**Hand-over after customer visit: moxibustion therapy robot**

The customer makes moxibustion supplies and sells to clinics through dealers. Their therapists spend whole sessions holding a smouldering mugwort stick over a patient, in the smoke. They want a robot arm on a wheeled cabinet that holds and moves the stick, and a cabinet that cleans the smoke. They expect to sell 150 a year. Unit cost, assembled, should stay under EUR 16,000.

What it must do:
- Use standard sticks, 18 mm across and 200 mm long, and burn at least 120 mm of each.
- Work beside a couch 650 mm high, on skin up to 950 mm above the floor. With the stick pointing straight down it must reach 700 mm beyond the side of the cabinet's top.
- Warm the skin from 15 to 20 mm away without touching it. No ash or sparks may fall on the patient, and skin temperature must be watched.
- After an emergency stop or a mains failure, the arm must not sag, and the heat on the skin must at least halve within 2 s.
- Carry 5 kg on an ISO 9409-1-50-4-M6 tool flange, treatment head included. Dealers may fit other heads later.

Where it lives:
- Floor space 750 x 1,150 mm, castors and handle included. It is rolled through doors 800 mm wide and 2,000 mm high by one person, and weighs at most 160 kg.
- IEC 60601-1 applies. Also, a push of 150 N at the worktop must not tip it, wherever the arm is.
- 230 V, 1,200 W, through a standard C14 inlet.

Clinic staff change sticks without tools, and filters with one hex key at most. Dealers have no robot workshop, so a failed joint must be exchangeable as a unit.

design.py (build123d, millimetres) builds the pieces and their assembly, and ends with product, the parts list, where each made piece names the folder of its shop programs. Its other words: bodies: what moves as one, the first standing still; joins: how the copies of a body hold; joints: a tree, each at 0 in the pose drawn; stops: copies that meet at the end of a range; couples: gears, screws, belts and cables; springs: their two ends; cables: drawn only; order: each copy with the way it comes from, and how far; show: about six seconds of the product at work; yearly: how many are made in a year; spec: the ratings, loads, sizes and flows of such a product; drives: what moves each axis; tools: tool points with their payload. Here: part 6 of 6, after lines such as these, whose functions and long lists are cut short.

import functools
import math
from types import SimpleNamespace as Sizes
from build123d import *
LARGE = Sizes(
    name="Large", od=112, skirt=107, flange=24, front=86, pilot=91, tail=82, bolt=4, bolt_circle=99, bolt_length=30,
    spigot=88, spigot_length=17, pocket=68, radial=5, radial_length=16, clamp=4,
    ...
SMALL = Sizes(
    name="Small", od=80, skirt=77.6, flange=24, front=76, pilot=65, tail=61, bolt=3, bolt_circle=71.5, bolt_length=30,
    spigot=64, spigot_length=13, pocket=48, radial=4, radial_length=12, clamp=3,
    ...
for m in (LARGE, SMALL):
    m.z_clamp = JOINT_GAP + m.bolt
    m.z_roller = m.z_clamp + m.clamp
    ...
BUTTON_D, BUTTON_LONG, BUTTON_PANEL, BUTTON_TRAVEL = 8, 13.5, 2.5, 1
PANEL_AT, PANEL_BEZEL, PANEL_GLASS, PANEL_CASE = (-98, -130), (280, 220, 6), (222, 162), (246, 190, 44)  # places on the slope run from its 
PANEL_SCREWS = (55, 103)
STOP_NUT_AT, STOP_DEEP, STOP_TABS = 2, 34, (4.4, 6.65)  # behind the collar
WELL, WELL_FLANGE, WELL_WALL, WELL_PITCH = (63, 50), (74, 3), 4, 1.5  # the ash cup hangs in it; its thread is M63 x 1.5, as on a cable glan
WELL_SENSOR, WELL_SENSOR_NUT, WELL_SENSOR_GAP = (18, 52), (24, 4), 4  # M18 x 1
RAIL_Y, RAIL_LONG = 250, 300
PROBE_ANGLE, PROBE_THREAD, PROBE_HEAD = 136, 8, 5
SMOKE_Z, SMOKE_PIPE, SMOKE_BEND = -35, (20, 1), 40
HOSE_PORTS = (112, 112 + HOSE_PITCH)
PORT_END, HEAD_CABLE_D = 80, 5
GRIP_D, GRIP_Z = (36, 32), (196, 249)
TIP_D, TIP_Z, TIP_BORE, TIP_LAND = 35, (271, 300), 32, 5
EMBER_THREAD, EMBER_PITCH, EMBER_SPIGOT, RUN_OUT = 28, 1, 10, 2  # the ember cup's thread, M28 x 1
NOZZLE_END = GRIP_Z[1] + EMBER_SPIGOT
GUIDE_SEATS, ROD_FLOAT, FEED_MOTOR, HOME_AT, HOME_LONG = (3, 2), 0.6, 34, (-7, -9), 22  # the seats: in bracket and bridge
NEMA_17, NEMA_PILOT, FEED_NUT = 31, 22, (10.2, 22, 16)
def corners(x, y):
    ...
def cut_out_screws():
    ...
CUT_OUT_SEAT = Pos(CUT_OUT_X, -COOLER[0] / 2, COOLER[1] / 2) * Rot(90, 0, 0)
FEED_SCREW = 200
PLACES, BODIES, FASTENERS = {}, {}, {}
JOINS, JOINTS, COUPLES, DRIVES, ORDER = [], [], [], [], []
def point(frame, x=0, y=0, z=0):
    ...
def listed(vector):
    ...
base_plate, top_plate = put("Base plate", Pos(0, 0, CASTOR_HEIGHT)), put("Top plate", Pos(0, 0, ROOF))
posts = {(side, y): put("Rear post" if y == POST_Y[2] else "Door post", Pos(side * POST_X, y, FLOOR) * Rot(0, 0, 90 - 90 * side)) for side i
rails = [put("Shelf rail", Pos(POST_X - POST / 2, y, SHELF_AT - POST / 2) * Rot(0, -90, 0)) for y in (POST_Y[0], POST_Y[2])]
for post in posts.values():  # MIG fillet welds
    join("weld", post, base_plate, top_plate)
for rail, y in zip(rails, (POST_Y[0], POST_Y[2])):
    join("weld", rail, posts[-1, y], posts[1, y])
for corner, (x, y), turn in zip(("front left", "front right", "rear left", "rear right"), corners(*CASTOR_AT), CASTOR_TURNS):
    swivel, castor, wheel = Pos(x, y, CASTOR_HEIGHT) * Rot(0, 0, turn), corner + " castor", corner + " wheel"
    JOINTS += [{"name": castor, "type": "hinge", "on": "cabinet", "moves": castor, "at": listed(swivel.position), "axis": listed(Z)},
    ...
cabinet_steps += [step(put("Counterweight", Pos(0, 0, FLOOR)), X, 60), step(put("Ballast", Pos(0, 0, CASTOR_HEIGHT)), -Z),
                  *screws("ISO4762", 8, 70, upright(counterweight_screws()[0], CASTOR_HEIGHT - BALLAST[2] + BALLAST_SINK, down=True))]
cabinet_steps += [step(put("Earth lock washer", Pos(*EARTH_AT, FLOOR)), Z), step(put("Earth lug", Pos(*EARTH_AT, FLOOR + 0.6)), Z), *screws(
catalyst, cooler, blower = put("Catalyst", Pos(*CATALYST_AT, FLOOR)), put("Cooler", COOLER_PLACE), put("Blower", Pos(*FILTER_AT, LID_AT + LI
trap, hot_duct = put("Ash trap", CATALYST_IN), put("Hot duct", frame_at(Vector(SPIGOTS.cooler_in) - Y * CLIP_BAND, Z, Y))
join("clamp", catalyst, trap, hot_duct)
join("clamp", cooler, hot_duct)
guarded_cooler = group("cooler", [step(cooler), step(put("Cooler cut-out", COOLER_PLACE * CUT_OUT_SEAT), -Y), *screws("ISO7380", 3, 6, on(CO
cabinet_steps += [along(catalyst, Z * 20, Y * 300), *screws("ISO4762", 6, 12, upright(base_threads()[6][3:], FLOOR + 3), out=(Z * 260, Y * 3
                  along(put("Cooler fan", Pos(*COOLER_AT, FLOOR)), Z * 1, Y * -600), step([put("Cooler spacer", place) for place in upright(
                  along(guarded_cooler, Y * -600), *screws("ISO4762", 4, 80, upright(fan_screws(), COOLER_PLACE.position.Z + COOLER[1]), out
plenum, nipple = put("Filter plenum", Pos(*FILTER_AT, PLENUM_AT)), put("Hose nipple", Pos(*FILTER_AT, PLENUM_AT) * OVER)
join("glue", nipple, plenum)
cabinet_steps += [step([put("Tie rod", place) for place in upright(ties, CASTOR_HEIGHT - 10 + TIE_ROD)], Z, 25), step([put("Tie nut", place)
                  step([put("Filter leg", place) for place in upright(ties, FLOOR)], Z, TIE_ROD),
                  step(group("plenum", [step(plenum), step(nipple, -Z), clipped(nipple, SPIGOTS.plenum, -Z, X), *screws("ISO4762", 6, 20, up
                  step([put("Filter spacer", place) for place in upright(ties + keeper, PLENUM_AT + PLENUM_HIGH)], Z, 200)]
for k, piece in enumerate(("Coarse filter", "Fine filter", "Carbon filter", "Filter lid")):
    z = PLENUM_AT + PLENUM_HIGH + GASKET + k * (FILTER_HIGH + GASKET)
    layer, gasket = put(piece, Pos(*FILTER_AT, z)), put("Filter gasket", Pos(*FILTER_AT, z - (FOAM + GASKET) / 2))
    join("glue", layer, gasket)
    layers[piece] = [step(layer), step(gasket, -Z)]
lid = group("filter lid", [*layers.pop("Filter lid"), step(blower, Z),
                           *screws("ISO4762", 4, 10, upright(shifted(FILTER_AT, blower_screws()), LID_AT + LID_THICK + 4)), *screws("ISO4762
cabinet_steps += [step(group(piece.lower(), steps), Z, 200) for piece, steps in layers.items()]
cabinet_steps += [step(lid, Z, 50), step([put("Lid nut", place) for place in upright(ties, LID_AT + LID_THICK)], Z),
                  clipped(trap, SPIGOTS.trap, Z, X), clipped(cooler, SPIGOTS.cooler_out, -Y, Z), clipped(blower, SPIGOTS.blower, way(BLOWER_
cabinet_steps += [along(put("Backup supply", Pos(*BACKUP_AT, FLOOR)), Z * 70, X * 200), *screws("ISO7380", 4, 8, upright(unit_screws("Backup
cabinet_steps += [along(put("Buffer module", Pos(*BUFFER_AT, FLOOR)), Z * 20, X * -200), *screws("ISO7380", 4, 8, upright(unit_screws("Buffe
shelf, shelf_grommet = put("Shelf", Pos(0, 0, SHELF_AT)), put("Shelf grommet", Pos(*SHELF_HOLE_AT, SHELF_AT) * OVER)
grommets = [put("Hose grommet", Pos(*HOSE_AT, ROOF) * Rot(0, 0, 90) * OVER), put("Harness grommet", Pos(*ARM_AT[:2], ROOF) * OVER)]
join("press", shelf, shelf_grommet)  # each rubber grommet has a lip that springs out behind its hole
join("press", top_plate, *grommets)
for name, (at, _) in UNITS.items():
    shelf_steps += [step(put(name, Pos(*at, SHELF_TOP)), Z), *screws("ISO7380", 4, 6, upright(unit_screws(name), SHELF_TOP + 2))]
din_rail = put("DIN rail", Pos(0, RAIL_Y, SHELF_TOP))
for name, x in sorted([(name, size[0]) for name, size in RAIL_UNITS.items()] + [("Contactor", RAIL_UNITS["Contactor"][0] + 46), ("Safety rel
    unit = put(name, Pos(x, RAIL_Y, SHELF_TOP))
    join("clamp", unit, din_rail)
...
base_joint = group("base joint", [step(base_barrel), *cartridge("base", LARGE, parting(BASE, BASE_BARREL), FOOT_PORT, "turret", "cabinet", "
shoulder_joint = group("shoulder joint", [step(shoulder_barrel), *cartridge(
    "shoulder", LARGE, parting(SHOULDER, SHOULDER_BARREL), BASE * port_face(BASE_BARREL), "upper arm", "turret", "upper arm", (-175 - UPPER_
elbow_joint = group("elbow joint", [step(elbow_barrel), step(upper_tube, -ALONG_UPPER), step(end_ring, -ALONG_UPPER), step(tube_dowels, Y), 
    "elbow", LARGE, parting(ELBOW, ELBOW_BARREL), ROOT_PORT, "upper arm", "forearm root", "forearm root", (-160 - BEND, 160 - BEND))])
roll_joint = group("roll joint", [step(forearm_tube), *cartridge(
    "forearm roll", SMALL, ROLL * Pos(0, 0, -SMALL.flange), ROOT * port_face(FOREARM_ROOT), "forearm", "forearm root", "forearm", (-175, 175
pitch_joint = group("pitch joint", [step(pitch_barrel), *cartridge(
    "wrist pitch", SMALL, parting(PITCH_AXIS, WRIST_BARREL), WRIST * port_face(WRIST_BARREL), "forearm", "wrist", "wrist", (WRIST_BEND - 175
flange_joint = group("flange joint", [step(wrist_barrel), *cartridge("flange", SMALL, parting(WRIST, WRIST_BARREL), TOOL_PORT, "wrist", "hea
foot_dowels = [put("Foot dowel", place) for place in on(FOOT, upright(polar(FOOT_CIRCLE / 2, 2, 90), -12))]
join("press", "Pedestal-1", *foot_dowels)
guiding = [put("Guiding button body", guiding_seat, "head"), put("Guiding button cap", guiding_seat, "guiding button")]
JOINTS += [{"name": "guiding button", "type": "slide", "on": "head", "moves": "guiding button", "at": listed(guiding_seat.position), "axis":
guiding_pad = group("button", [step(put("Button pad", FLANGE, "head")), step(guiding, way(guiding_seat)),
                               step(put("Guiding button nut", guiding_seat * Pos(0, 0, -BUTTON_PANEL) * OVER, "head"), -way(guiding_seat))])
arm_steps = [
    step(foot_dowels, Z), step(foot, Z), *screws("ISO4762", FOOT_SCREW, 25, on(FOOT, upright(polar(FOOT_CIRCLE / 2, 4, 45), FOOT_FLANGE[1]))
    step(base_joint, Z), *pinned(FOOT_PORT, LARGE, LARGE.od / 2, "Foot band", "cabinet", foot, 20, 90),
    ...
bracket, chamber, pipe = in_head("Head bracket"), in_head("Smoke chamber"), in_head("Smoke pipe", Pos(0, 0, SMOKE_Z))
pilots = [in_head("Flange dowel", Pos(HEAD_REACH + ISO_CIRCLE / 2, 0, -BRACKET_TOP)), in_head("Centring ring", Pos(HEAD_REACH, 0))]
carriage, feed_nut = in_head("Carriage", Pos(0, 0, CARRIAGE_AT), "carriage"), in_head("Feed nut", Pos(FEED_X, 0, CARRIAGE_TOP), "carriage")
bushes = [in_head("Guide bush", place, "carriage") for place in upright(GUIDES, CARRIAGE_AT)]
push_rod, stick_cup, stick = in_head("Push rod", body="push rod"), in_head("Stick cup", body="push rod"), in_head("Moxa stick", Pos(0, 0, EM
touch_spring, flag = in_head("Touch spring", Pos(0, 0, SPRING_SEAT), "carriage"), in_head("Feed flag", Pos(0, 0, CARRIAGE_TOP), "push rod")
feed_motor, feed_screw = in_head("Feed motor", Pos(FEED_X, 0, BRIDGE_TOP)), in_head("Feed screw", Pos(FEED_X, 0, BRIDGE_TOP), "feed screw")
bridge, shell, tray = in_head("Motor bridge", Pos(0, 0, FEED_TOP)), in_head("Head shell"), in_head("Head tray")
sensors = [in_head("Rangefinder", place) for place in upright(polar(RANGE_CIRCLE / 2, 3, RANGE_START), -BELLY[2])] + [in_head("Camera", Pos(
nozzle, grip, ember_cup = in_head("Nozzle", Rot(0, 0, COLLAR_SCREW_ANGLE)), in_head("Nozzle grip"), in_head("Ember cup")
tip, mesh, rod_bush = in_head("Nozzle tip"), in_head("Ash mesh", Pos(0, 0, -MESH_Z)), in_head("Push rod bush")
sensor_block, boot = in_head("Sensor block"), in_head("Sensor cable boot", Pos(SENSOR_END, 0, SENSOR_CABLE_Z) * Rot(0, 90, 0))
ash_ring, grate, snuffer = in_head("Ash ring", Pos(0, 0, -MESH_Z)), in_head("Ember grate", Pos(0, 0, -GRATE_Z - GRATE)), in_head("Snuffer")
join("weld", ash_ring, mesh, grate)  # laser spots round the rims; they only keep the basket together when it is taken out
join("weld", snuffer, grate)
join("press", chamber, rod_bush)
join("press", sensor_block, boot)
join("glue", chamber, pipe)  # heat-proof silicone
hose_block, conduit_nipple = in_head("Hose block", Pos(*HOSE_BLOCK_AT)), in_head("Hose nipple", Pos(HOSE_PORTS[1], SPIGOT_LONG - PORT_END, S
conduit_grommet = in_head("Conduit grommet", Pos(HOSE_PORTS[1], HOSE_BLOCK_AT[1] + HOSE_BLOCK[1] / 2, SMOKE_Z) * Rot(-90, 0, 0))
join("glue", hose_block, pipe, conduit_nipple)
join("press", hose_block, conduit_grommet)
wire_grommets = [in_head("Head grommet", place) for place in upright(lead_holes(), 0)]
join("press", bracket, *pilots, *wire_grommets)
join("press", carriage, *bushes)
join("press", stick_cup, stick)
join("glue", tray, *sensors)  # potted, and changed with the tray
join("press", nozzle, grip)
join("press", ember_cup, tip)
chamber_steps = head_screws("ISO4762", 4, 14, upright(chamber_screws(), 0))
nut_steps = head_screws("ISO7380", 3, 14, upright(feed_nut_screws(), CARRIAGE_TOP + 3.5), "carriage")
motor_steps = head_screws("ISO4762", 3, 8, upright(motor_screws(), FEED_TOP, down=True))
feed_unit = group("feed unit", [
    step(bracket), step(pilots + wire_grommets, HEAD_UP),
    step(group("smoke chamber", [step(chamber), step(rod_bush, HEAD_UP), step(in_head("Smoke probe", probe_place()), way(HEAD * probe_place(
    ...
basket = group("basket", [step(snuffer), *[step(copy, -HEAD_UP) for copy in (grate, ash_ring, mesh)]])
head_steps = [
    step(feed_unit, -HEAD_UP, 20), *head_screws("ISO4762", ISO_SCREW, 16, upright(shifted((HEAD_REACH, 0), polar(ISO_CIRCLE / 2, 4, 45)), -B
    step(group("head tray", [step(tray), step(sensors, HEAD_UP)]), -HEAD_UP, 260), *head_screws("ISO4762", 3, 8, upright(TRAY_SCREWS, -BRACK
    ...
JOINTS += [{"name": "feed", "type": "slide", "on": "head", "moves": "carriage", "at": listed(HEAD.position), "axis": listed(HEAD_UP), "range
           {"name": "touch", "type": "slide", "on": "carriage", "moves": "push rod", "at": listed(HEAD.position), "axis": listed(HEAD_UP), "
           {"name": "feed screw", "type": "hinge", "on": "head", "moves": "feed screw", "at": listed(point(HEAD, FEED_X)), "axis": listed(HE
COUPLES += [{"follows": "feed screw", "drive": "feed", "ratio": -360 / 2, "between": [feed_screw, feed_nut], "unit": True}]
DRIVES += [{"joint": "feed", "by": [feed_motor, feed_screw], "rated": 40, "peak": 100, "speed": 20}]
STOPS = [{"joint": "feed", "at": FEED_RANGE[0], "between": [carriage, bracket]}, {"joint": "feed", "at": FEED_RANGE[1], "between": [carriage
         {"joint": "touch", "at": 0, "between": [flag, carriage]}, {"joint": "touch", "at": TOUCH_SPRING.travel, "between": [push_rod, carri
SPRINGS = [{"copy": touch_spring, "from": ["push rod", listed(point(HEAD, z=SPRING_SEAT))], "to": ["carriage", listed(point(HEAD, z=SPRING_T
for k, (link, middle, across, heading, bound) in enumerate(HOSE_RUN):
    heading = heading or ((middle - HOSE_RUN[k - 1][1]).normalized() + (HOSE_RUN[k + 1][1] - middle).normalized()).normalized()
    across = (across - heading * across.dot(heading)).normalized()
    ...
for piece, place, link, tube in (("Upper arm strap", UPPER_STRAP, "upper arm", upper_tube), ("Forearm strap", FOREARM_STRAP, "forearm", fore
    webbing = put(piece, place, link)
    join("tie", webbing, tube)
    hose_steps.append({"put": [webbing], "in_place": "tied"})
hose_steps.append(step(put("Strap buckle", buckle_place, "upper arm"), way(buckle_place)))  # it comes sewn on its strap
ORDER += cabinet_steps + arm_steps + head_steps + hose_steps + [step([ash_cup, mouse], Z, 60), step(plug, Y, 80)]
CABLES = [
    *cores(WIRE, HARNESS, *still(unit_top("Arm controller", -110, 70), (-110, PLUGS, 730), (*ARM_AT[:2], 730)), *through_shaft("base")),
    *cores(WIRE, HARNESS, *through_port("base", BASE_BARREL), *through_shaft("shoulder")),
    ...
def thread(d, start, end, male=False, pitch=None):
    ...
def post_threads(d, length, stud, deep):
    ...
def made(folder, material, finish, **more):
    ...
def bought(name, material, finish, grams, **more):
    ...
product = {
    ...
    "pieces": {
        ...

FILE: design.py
        "Ash trap": bought("spark and ash trap 80 x 105, with gauze basket, screw lid and clamp socket 20", "stainless steel", "stainless steel", 420),
        "Hot duct": bought("two-band pipe clamp 20 x 44 with graphite liner, to 450 C", "stainless steel", "stainless steel", 60),
        "Cooler fan": bought("axial fan 120 x 120 x 25, 24 V 4 W, with speed signal", "pbt", "black plastic", 150),
        "Cooler": bought("finned air cooler 120 x 120 x 40, inlet to 400 C", "aluminium", "aluminium", 700,
                         threads=[thread(3, point(CUT_OUT_SEAT, x, y), point(CUT_OUT_SEAT, x, y, -7)) for x, y in cut_out_screws()]),
        "Filter plenum": made("filter_plenum", "aluminium 6061-T6", "aluminium"),
        "Cooler spacer": bought("steatite spacer 8 x 4.3 x 5", "ceramic", "white plastic", 0.5),
        "Cooler cut-out": bought("disc thermostat 230 V 10 A, opens at 70 C, reset by hand", "ceramic and steel", "black plastic", 7),
        "Filter lid": made("filter_lid", "aluminium 6061-T6", "aluminium"),
        "Filter leg": made("filter_leg", "aluminium 6061-T6", "aluminium"),
        "Filter spacer": made("filter_spacer", "aluminium 6061-T6", "aluminium"),
        "Hose nipple": bought("hose nipple 20, bonded", "brass", "brass", 33),
        "Hose clip": bought("worm-drive hose clip 16 to 27, band 12", "stainless steel", "stainless steel", 18),
        "Coarse filter": bought("filter cartridge 150 x 44, coarse G4", "polyester in a steel frame", "white plastic", 350),
        "Fine filter": bought("filter cartridge 150 x 44, fine H13", "glass fibre in a steel frame", "white plastic", 450),
        "Carbon filter": bought("filter cartridge 150 x 44, activated carbon", "carbon in a steel frame", "black plastic", 750),
        "Hose grommet": bought("oval strain-relief grommet for a slot 64 x 34 and two hoses of 25", "rubber NBR", "black rubber", 14),
        "Shelf grommet": bought("push-in grommet for a hole of 32", "rubber NBR", "black rubber", 4),
        "Harness grommet": bought("push-in grommet for a hole of 40", "rubber NBR", "black rubber", 6),
        "Sensor cable bush": bought("guide bush for a hole of 12 and a cable of 7", "rubber NBR", "light grey rubber", 1),
        "Conduit grommet": bought("strain-relief grommet for a hole of 20 and a cable of 5", "silicone", "black rubber", 2),
        "Head grommet": bought("push-in grommet for a hole of 14", "silicone", "black rubber", 0.5),
        "Filter gasket": made("filter_gasket", "foam", "black foam"),
        "Blower": bought("brushless centrifugal blower 24 V 80 W, 6 kPa", "aluminium", "black paint", 900),
        "Arm controller": bought("six-axis arm controller 48 V 12 A, CAN, with brake resistor and 24 V inputs and outputs", "steel", "dark grey paint", 3500),
        "Arm supply": bought("enclosed power supply 48 V 600 W, 12.5 A", "aluminium", "aluminium", 1100),
        "Auxiliary supply": bought("enclosed power supply 24 V 200 W, 8.8 A", "aluminium", "aluminium", 680),
        "Backup supply": bought("uninterruptible DC supply 24 V 10 A, with sealed lead battery 2.2 Ah, charger, fuse and mains-fail contact", "steel", "dark grey paint", 2400),
        "Buffer module": bought("capacitor buffer module 48 V, 12 A for 0.2 s, with limited charging current", "aluminium", "aluminium", 750),
        "DIN rail": bought(f"top-hat rail EN 60715, 35 x 7.5 x {RAIL_LONG}", "steel", "zinc steel", 100),
        "Terminal block": bought("rail terminal block 230 V 16 A, with three fused ways, earth and spring clip", "pa6", "grey plastic", 150),
        "Safety relay": bought("two-channel safety relay 24 V, with contacts at once and delayed by 0.1 to 3 s, own fuse and spring clip", "pa6", "yellow plastic", 200),
        "Contactor": bought("contactor 48 V DC 25 A, coil 24 V, with spring clip", "pa6", "light grey plastic", 330),
        "Heater relay": bought("solid-state relay 230 V 6 A, with spring clip", "pa6", "black plastic", 100),
        "Igniter relay": bought("solid-state relay 48 V DC 5 A, with spring clip", "pa6", "black plastic", 100),
        "Fuse block": bought("rail fuse block 60 V DC, four ways, with spring clip", "pa6", "grey plastic", 70),
        "Cable reel": bought("spring cable reel 108 x 48, 1.2 m of four-core cable, pull 3 N", "abs", "black plastic", 380),
        "Earth lock washer": bought("serrated lock washer DIN 6798 A 5.3", "spring steel", "zinc steel", 0.3),
        "Earth lug": bought("earth ring terminal M5", "copper", "copper", 1.5),
        "Loudspeaker": bought("loudspeaker 66 x 66 x 33, 8 ohm 5 W", "steel", "black paint", 130),
        "Mains inlet": bought("IEC appliance inlet with switch and two fuses, C14, 10 A, screwed", "pa6", "black plastic", 28),
        "Mains rocker": bought("IEC appliance inlet with switch and two fuses, C14, 10 A, screwed", "pc", "red plastic", 1.5),
        "Mains plug": bought("mains cord 3 x 1.5 with locking IEC 60320 C13 connector", "pvc", "black plastic", 30),
        "Panel computer": bought("industrial panel computer 10.4 inch, 24 V 30 W", "aluminium", "#3c3e40 paint", 2100, threads=[thread(4, (x, y, 0), (x, y, PANEL_BEZEL[2] - 1)) for x, y in corners(*PANEL_SCREWS)]),
        "Panel glass": bought("industrial panel computer 10.4 inch, 24 V 30 W", "glass", "#6f6b62 plastic", 130),
        "Touch screen": bought("snap-in touch panel 8 inch, for walls of 2 to 6, 24 V 7 W", "abs", "#a9b5cc plastic", 550),
        "Stop button body": bought("emergency stop button 16 mm, 30 mm head, twist release, 2 NC", "pa6", "chrome", 5, threads=[thread(16, (0, 0, -9.5), (0, 0, -0.5), male=True, pitch=1)]),
        "Stop button head": bought("emergency stop button 16 mm, 30 mm head, twist release, 2 NC", "pa6", "#b01826 plastic", 6),
        "Stop button nut": bought("emergency stop button 16 mm, 30 mm head, twist release, 2 NC", "pa6", "grey plastic", 1.5, threads=[thread(16, (0, 0, -STOP_NUT_AT - 4), (0, 0, -STOP_NUT_AT), pitch=1)]),
        "Stop button contacts": bought("emergency stop button 16 mm, 30 mm head, twist release, 2 NC", "pa6", "grey plastic", 5),
        "Tool dock": made("tool_dock", "aluminium 6061-T6", "aluminium"),
        "Igniter body": made("igniter_body", "aluminium 6061-T6", "aluminium"),
        "Rest ring": made("rest_ring", "aluminium 6061-T6", "aluminium"),
        "Rest block": made("rest_block", "aluminium 6061-T6", "#858c8a paint"),
        "Ash cup": made("ash_cup", "stainless steel 304", "stainless steel"),
        "Ash well": made("ash_well", "phenolic laminate", "black plastic", threads=[thread(WELL[0], (0, 0, -WELL[1]), (0, 0, -2 * WELL_PITCH), male=True, pitch=WELL_PITCH)]),
        "Well nut": bought("cable gland lock nut M63 x 1.5", "pa6", "black plastic", 8, threads=[thread(WELL[0], (0, 0, 0), (0, 0, 6), pitch=WELL_PITCH)]),
        "Igniter gasket": made("igniter_gasket", "silicone", "black rubber"),
        "Well sensor": bought("inductive proximity switch M18 x 52, flush, factor 1 on all metals, range 8, 24 V", "stainless steel", "stainless steel", 55,
                              threads=[thread(WELL_SENSOR[0], (0, 0, 0), (0, 0, WELL_SENSOR[1]), male=True, pitch=1)]),
        "Well sensor nut": bought("thin lock nut M18 x 1", "brass", "chrome", 8, threads=[thread(WELL_SENSOR[0], (0, 0, 0), (0, 0, WELL_SENSOR_NUT[1]), pitch=1)]),
        "Igniter": bought("insulated silicon nitride hot-surface igniter 20, 48 V 100 W, with ceramic cup, cold sleeve and thermal fuse", "ceramic", "dark grey paint", 25),
        "Guide pin": {"bought": "ISO2338 6x32"},
        "Igniter pin": {"bought": "ISO2338 6x24"},
        "Foot dowel": {"bought": "ISO2338 6x20"},
        "Flange dowel": {"bought": "ISO2338 6x12"},
        "Tube dowel": {"bought": "ISO2338 4x8"},
        "Mouse": bought("wireless mouse", "abs", "#111113 plastic", 80),
        "Arm foot": made("arm_foot", "aluminium 6061-T6", "#f1f1ee paint"),
        "Upper arm tube": made("upper_arm_tube", "aluminium 6061-T6", "#f1f1ee paint"),
        "Tube end ring": made("tube_end_ring", "aluminium 6061-T6", "#f1f1ee paint"),
        "Forearm tube": made("forearm_tube", "aluminium 6061-T6", "#f1f1ee paint"),
        "Tool flange": made("tool_flange", "aluminium 6061-T6", "#f1f1ee paint"),
        "Base barrel": made("base_barrel", "aluminium A356", "#f1f1ee paint"),
        "Shoulder barrel": made("shoulder_barrel", "aluminium A356", "#f1f1ee paint"),
        "Elbow barrel": made("elbow_barrel", "aluminium A356", "#f1f1ee paint"),
        "Forearm root": made("forearm_root", "aluminium A356", "#f1f1ee paint"),
        "Wrist barrel": made("wrist_barrel", "aluminium A356", "#f1f1ee paint"),
        "Large cap": made("large_cap", "PA12", "#858c8a paint"),
        "Elbow cap": made("elbow_cap", "PA12", "#858c8a paint"),
        "Small cap": made("small_cap", "PA12", "#858c8a paint"),
        "Foot band": made("foot_band", "PA12", "#f1f1ee plastic", flexible=True),
        "Large band": made("large_band", "PA12", "#f1f1ee plastic", flexible=True),
        "Shoulder band": made("shoulder_band", "PA12", "#f1f1ee plastic", flexible=True),
        "Forearm band": made("forearm_band", "PA12", "#f1f1ee plastic", flexible=True),
        "Wrist band": made("wrist_band", "PA12", "#f1f1ee plastic", flexible=True),
        "Light ring": made("light_ring", "resin", "#bdf0d0 plastic", flexible=True),
        "Button pad": made("button_pad", "PA12", "#c4c8c8 paint"),
        "Guiding button body": bought("sealed panel push button 8 mm, momentary, 0.5 A", "stainless steel", "stainless steel", 3, threads=[thread(BUTTON_D, (0, 0, -8), (0, 0, -0.5), male=True, pitch=0.75)]),
        "Guiding button cap": bought("sealed panel push button 8 mm, momentary, 0.5 A", "stainless steel", "stainless steel", 1),
        "Guiding button nut": bought("sealed panel push button 8 mm, momentary, 0.5 A", "stainless steel", "stainless steel", 0.6, threads=[thread(BUTTON_D, (0, 0, 0), (0, 0, 2), pitch=0.75)]),
        "Large cartridge body": made("large_cartridge_body", "aluminium 6061-T6", "#f1f1ee paint"),
        "Large clamp ring": made("large_clamp_ring", "aluminium 6061-T6", "aluminium"),
        "Large output flange": made("large_output_flange", "aluminium 6061-T6", "aluminium"),
        "Large clamp disc": made("large_clamp_disc", "alloy steel 42CrMo4", "bright steel"),
        "Large cable tube": made("large_cable_tube", "aluminium 6061-T6", "aluminium"),
        "Large brake seat": made("large_brake_seat", "aluminium 6061-T6", "aluminium"),
        "Large rotor shaft": made("large_rotor_shaft", "alloy steel 42CrMo4", "bright steel"),
        "Large drive board": made("large_drive_board", "FR4", "green plastic"),
        "Large circular spline": bought("strain wave reducer, cup component set 25, hollow, 100 to 1, 67 N m", "alloy steel", "grey steel", 210),
        "Large flexspline": bought("strain wave reducer, cup component set 25, hollow, 100 to 1, 67 N m", "alloy steel", "bright steel", 84),
        "Large wave generator": bought("strain wave reducer, cup component set 25, hollow, 100 to 1, 67 N m", "alloy steel", "bright steel", 126),
        "Shoulder circular spline": bought("strain wave reducer, cup component set 25, hollow, 160 to 1, 108 N m average", "alloy steel", "grey steel", 210),
        "Shoulder flexspline": bought("strain wave reducer, cup component set 25, hollow, 160 to 1, 108 N m average", "alloy steel", "bright steel", 84),
        "Shoulder wave generator": bought("strain wave reducer, cup component set 25, hollow, 160 to 1, 108 N m average", "alloy steel", "bright steel", 126),
        "Large stator": bought("frameless torque motor 70 x 18, bore 40, 48 V, 1.25 N m at 2400 rpm", "laminated steel and copper", "copper", 273),
        "Large rotor": bought("frameless torque motor 70 x 18, bore 40, 48 V, 1.25 N m at 2400 rpm", "steel and magnets", "dark grey paint", 112),
        "Large output bearing outer race": bought("crossed roller bearing 60 x 90 x 13", "bearing steel", "bright steel", 160),
        "Large output bearing inner race": bought("crossed roller bearing 60 x 90 x 13", "bearing steel", "bright steel", 140),
        "Large shaft bearing inner ring": {"bought": "BEARING 6805"},
        "Large shaft bearing outer ring": {"bought": "BEARING 6805"},
        "Large brake": bought("thin spring-applied brake 1.5 N m, 24 V 9 W, 56 x 12", "steel", "blackened steel", 140),
        "Large brake disc": bought("thin spring-applied brake 1.5 N m, 24 V 9 W, 56 x 12", "steel with linings", "black plastic", 12),
        "Large motor encoder ring": bought(f"encoder magnet ring {LARGE.motor_ring} on a hub, {LARGE.poles} poles on its face", "steel and bonded NdFeB", "black plastic", 20),
        "Large output encoder ring": bought("two-track nonius encoder ring 29, bore 15, 32 pole pairs of 1.28, absolute", "steel and ferrite", "black plastic", 5),
        "Large output seal": bought("rotary lip seal 70 x 78 x 4", "rubber NBR", "black rubber", 5),
        "Large shaft seal": bought("rotary lip seal 25 x 32 x 4", "rubber NBR", "black rubber", 2),
        "Large tube seal": bought(f"V-ring seal for a shaft of {LARGE.tube[0]}", "rubber NBR", "black rubber", 0.6),
        "Large lead bush": bought("nylon insulating bush, for three leads", "pa6", "white plastic", 0.1),
        "Large wave washer": bought("wave washer for a bearing of 37, 40 N at 1.4", "spring steel", "blackened steel", 0.7, flexible=True),
        "Large cup dowel": {"bought": "ISO2338 4x12"},
        "Large diamond pin": bought("hardened diamond locating pin 4 x 12, straight, head 5.5 long", "alloy steel", "bright steel", 1),
        "Large board post": bought(f"male-female hexagon standoff M3 x {LARGE.post} + 6", "brass", "brass", 4, threads=post_threads(3, LARGE.post, 6, 7)),
        "Small cartridge body": made("small_cartridge_body", "aluminium 6061-T6", "#f1f1ee paint"),
        "Small clamp ring": made("small_clamp_ring", "aluminium 6061-T6", "aluminium"),
        "Small output flange": made("small_output_flange", "aluminium 6061-T6", "aluminium"),
        "Small clamp disc": made("small_clamp_disc", "alloy steel 42CrMo4", "bright steel"),
        "Small cable tube": made("small_cable_tube", "aluminium 6061-T6", "aluminium"),
        "Small brake seat": made("small_brake_seat", "aluminium 6061-T6", "aluminium"),
        "Small rotor shaft": made("small_rotor_shaft", "alloy steel 42CrMo4", "bright steel"),
        "Small drive board": made("small_drive_board", "FR4", "green plastic"),
        "Small circular spline": bought("strain wave reducer, cup component set 17, hollow, 100 to 1, 24 N m", "alloy steel", "grey steel", 75),
        "Small flexspline": bought("strain wave reducer, cup component set 17, hollow, 100 to 1, 24 N m", "alloy steel", "bright steel", 30),
        "Small wave generator": bought("strain wave reducer, cup component set 17, hollow, 100 to 1, 24 N m", "alloy steel", "bright steel", 40),
        "Small stator": bought("frameless torque motor 50 x 14, bore 26, 48 V, 0.42 N m at 3800 rpm", "laminated steel and copper", "copper", 113),
        "Small rotor": bought("frameless torque motor 50 x 14, bore 26, 48 V, 0.42 N m at 3800 rpm", "steel and magnets", "dark grey paint", 49),
        "Small output bearing outer race": bought("crossed roller bearing 40 x 65 x 10", "bearing steel", "bright steel", 85),
        "Small output bearing inner race": bought("crossed roller bearing 40 x 65 x 10", "bearing steel", "bright steel", 70),
        "Small shaft bearing inner ring": {"bought": "BEARING 6803"},
        "Small shaft bearing outer ring": {"bought": "BEARING 6803"},
        "Small brake": bought("thin spring-applied brake 0.5 N m, 24 V 6 W, 38 x 10", "steel", "blackened steel", 52),
        "Small brake disc": bought("thin spring-applied brake 0.5 N m, 24 V 6 W, 38 x 10", "steel with linings", "black plastic", 5),
        "Small motor encoder ring": bought(f"encoder magnet ring {SMALL.motor_ring} on a hub, {SMALL.poles} poles on its face", "steel and bonded NdFeB", "black plastic", 9),
        "Small output encoder ring": bought("two-track nonius encoder ring 29, bore 10, 32 pole pairs of 1.28, absolute", "steel and ferrite", "black plastic", 5),
        "Small output seal": bought("rotary lip seal 48 x 55 x 3", "rubber NBR", "black rubber", 5),
        "Small shaft seal": bought("rotary lip seal 17 x 23 x 3", "rubber NBR", "black rubber", 2),
        "Small tube seal": bought(f"V-ring seal for a shaft of {SMALL.tube[0]}", "rubber NBR", "black rubber", 0.4),
        "Small lead bush": bought("nylon insulating bush, for three leads", "pa6", "white plastic", 0.1),
        "Small wave washer": bought("wave washer for a bearing of 26, 40 N at 1.4", "spring steel", "blackened steel", 0.4, flexible=True),
        "Small cup dowel": {"bought": "ISO2338 3x8"},
        "Small diamond pin": bought("hardened diamond locating pin 3 x 8, straight, head 3.5 long", "alloy steel", "bright steel", 0.4),
        "Small board post": bought(f"male-female hexagon standoff M2.5 x {SMALL.post} + 6", "brass", "brass", 3, threads=post_threads(2.5, SMALL.post, 6, 7)),
        "Encoder read head": bought("nonius encoder read head iC-MU, 5 V", "epoxy", "black plastic", 0.07),
        "Motor read head": bought("magnetic angle read head MA732, 3.3 V, 40 to 100 mT", "epoxy", "black plastic", 0.03),
        "Head bracket": made("head_bracket", "aluminium 6061-T6", "#f1f1ee paint"),
        "Centring ring": made("centring_ring", "aluminium 6061-T6", "aluminium"),
        "Head shell": made("head_shell", "ABS V0", "#f1f1ee plastic"),
        "Head tray": made("head_tray", "ABS V0", "#858c8a plastic"),
        "Smoke chamber": made("smoke_chamber", "aluminium 6061-T6", "aluminium"),
        "Nozzle holder": made("nozzle_holder", "aluminium 6061-T6", "aluminium"),
        "Nozzle collar": made("nozzle_collar", "aluminium 6061-T6", "aluminium"),
        "Collar stay": made("collar_stay", "aluminium 6061-T6", "aluminium"),
        "Sensor block": made("sensor_block", "aluminium 6061-T6", "aluminium"),
        "Sensor pad": made("sensor_pad", "phenolic laminate", "black plastic"),
        "Sensor cable boot": bought("strain-relief boot for a hole of 9 and a cable of 7", "silicone", "light grey rubber", 1.5),
        "Hose block": made("hose_block", "aluminium 6061-T6", "aluminium"),
        "Carriage": made("carriage", "aluminium 6061-T6", "aluminium"),
        "Motor bridge": made("motor_bridge", "aluminium 6061-T6", "aluminium"),
        "Smoke pipe": made("smoke_pipe", "stainless steel 304", "stainless steel"),
        "Ash mesh": bought("woven wire gauze disc 24, wire 0.09, openings 0.2", "stainless steel 304", "stainless steel", 0.2),
        "Nozzle": made("nozzle", "stainless steel 304", "stainless steel", threads=[thread(EMBER_THREAD, (0, 0, -NOZZLE_END), (0, 0, -GRIP_Z[1] - RUN_OUT), male=True, pitch=EMBER_PITCH)]),
        "Ember cup": made("ember_cup", "stainless steel 303", "stainless steel", threads=[thread(EMBER_THREAD, (0, 0, -GRIP_Z[1] - RUN_OUT), (0, 0, -NOZZLE_END - RUN_OUT), pitch=EMBER_PITCH)]),
        "Push rod": made("push_rod", "stainless steel 303", "stainless steel"),
        "Stick cup": made("stick_cup", "stainless steel 303", "stainless steel"),
        "Guide rod": made("guide_rod", "hardened shaft steel", "bright steel"),
        "Heat break": made("heat_break", "phenolic laminate", "black plastic"),
        "Nozzle tip": made("nozzle_tip", "phenolic laminate", "#151517 plastic"),
        "Nozzle grip": made("nozzle_grip", "phenolic laminate", "#7789a6 paint"),
        "Head board": made("head_board", "FR4", "green plastic"),
        "Ash ring": made("ash_ring", "stainless steel 304", "stainless steel"),
        "Ember grate": made("ember_grate", "stainless steel 304", "stainless steel"),
        "Snuffer": made("snuffer", "stainless steel 304", "stainless steel"),
        "Touch spring": made("touch_spring", "spring steel", "bright steel"),
        "Feed flag": made("feed_flag", "mild steel S235", "zinc steel"),
        "Counterweight": made("counterweight", "mild steel S235", "dark grey paint"),
        "Ballast": made("ballast", "mild steel S235", "dark grey paint"),
        "Set screw": {"bought": "ISO4026 M5x10"},
        "Guide bush": bought("sintered bronze bush 8 x 12 x 16", "bronze", "bronze", 7),
        "Push rod bush": bought("carbon-filled PTFE bush 10 x 14 x 16", "ptfe", "black plastic", 2.5),
        "Smoke probe": bought("screw-in temperature probe Pt1000, M6, to 300 C", "stainless steel", "stainless steel", 7, threads=[thread(6, (0, 0, -PROBE_THREAD), (0, 0, 0), male=True)]),
        "Home switch": bought("inductive proximity switch M8 x 22, flush, range 2, 24 V", "stainless steel", "stainless steel", 8, threads=[thread(8, (0, 0, 0), (0, 0, HOME_LONG), male=True, pitch=1)]),
        "Home switch nut": {"bought": "ISO4035 M8x1"},
        "Touch switch": bought("inductive proximity switch 8 x 8 x 40, flush, range 2, 24 V, with a lead for continuous flexing", "zinc", "chrome", 12),
        "Skin thermometer": bought("infrared thermometer 14 x 34, 24 V", "stainless steel", "stainless steel", 25),
        "Rangefinder": bought("laser rangefinder 12 x 30, 24 V", "aluminium", "black paint", 10),
        "Camera": bought("board camera 38 x 38 with lens, 5 V", "FR4", "black plastic", 30),
        "Sensor knob": bought("knurled thumb screw M5 x 12", "steel", "black plastic", 6, threads=[thread(5, (0, 0, -12), (0, 0, 0), male=True)]),
        "Tray thumb screw": bought("knurled thumb screw M4 x 50, long collar", "stainless steel", "stainless steel", 35, threads=[thread(4, (0, 0, -50), (0, 0, 0), male=True)]),
        "Moxa stick": bought("moxa stick 18 x 200, burnt down", "mugwort in paper", "#b9a77c paint", 8),
        "Feed motor": bought("lead screw stepper motor NEMA 17 x 34, Tr8 x 2, 24 V 1.2 A", "steel", "black paint", 220, threads=[thread(3, (x, y, 0), (x, y, 4.5)) for x, y in corners(NEMA_17 / 2, NEMA_17 / 2)]),
        "Feed screw": bought("lead screw stepper motor NEMA 17 x 34, Tr8 x 2, 24 V 1.2 A", "stainless steel 304", "stainless steel", 67, threads=[thread(8, (0, 0, -FEED_SCREW), (0, 0, -3), male=True, pitch=2)]),
        "Feed nut": bought("lead screw stepper motor NEMA 17 x 34, Tr8 x 2, 24 V 1.2 A", "brass", "brass", 14, threads=[thread(8, (0, 0, -10), (0, 0, 3.5), pitch=2)]),
        "Hose strap": bought("hook-and-loop strap 16 x 250", "fabric", "#141414 fabric", 5, flexible=True),
        "Upper arm strap": bought("hook-and-loop strap 22 x 450, with steel loop", "fabric", "#141414 fabric", 10, flexible=True),
        "Forearm strap": bought("hook-and-loop strap 22 x 400", "fabric", "#141414 fabric", 9, flexible=True),
        "Strap buckle": bought("hook-and-loop strap 22 x 450, with steel loop", "stainless steel", "stainless steel", 2),

        **{name: {"bought": f"{kind} M{d}x{length}"} for name, (kind, d, length) in FASTENERS.items()},
    },
    "bodies": BODIES,
    "joins": JOINS,
    "joints": JOINTS,
    "stops": STOPS,
    "springs": SPRINGS,
    "couples": COUPLES,
    "drives": DRIVES,
    "tools": [{"on": tool_flange, "at": listed(FLANGE.position), "payload_kg": 5}],  # the arm's rating, of which the head itself takes the greater part
    "cables": CABLES,
    "order": ORDER,
    "show": [
        {"move": {"base": 20, "shoulder": 22, "elbow": 8, "wrist pitch": 33, "feed": 100}, "seconds": 1.5},
        {"move": {"shoulder": 34, "elbow": 8, "wrist pitch": 45, "feed": 0}, "seconds": 1},
        {"move": {"shoulder": 27, "elbow": 8, "wrist pitch": 38}, "seconds": 0.5},
        {"move": {"shoulder": 34, "elbow": 8, "wrist pitch": 45}, "seconds": 0.5},
        {"move": {"base": -12, "forearm roll": 14, "flange": 35}, "seconds": 1.2},
        {"move": {"base": 8, "forearm roll": -10, "flange": -15}, "seconds": 1},
        {"move": {"base": 0, "shoulder": 0, "elbow": 0, "forearm roll": 0, "wrist pitch": 0, "flange": 0}, "seconds": 1.5},
    ],
    "spec": {
        "grams": 157700,
        "volts": 230, "watts": 1200,
        "mates": [[tool_flange, "PCD 50"], [bridge, "NEMA 17"]],
        "flows": [{"of": "air", "in": listed(point(HEAD, z=2 - TIP_Z[1])), "out": listed(point(HEAD, HOSE_PORTS[0], 3 - PORT_END, SMOKE_Z))}],  # from the nozzle's tip to the smoke hose
    },
}
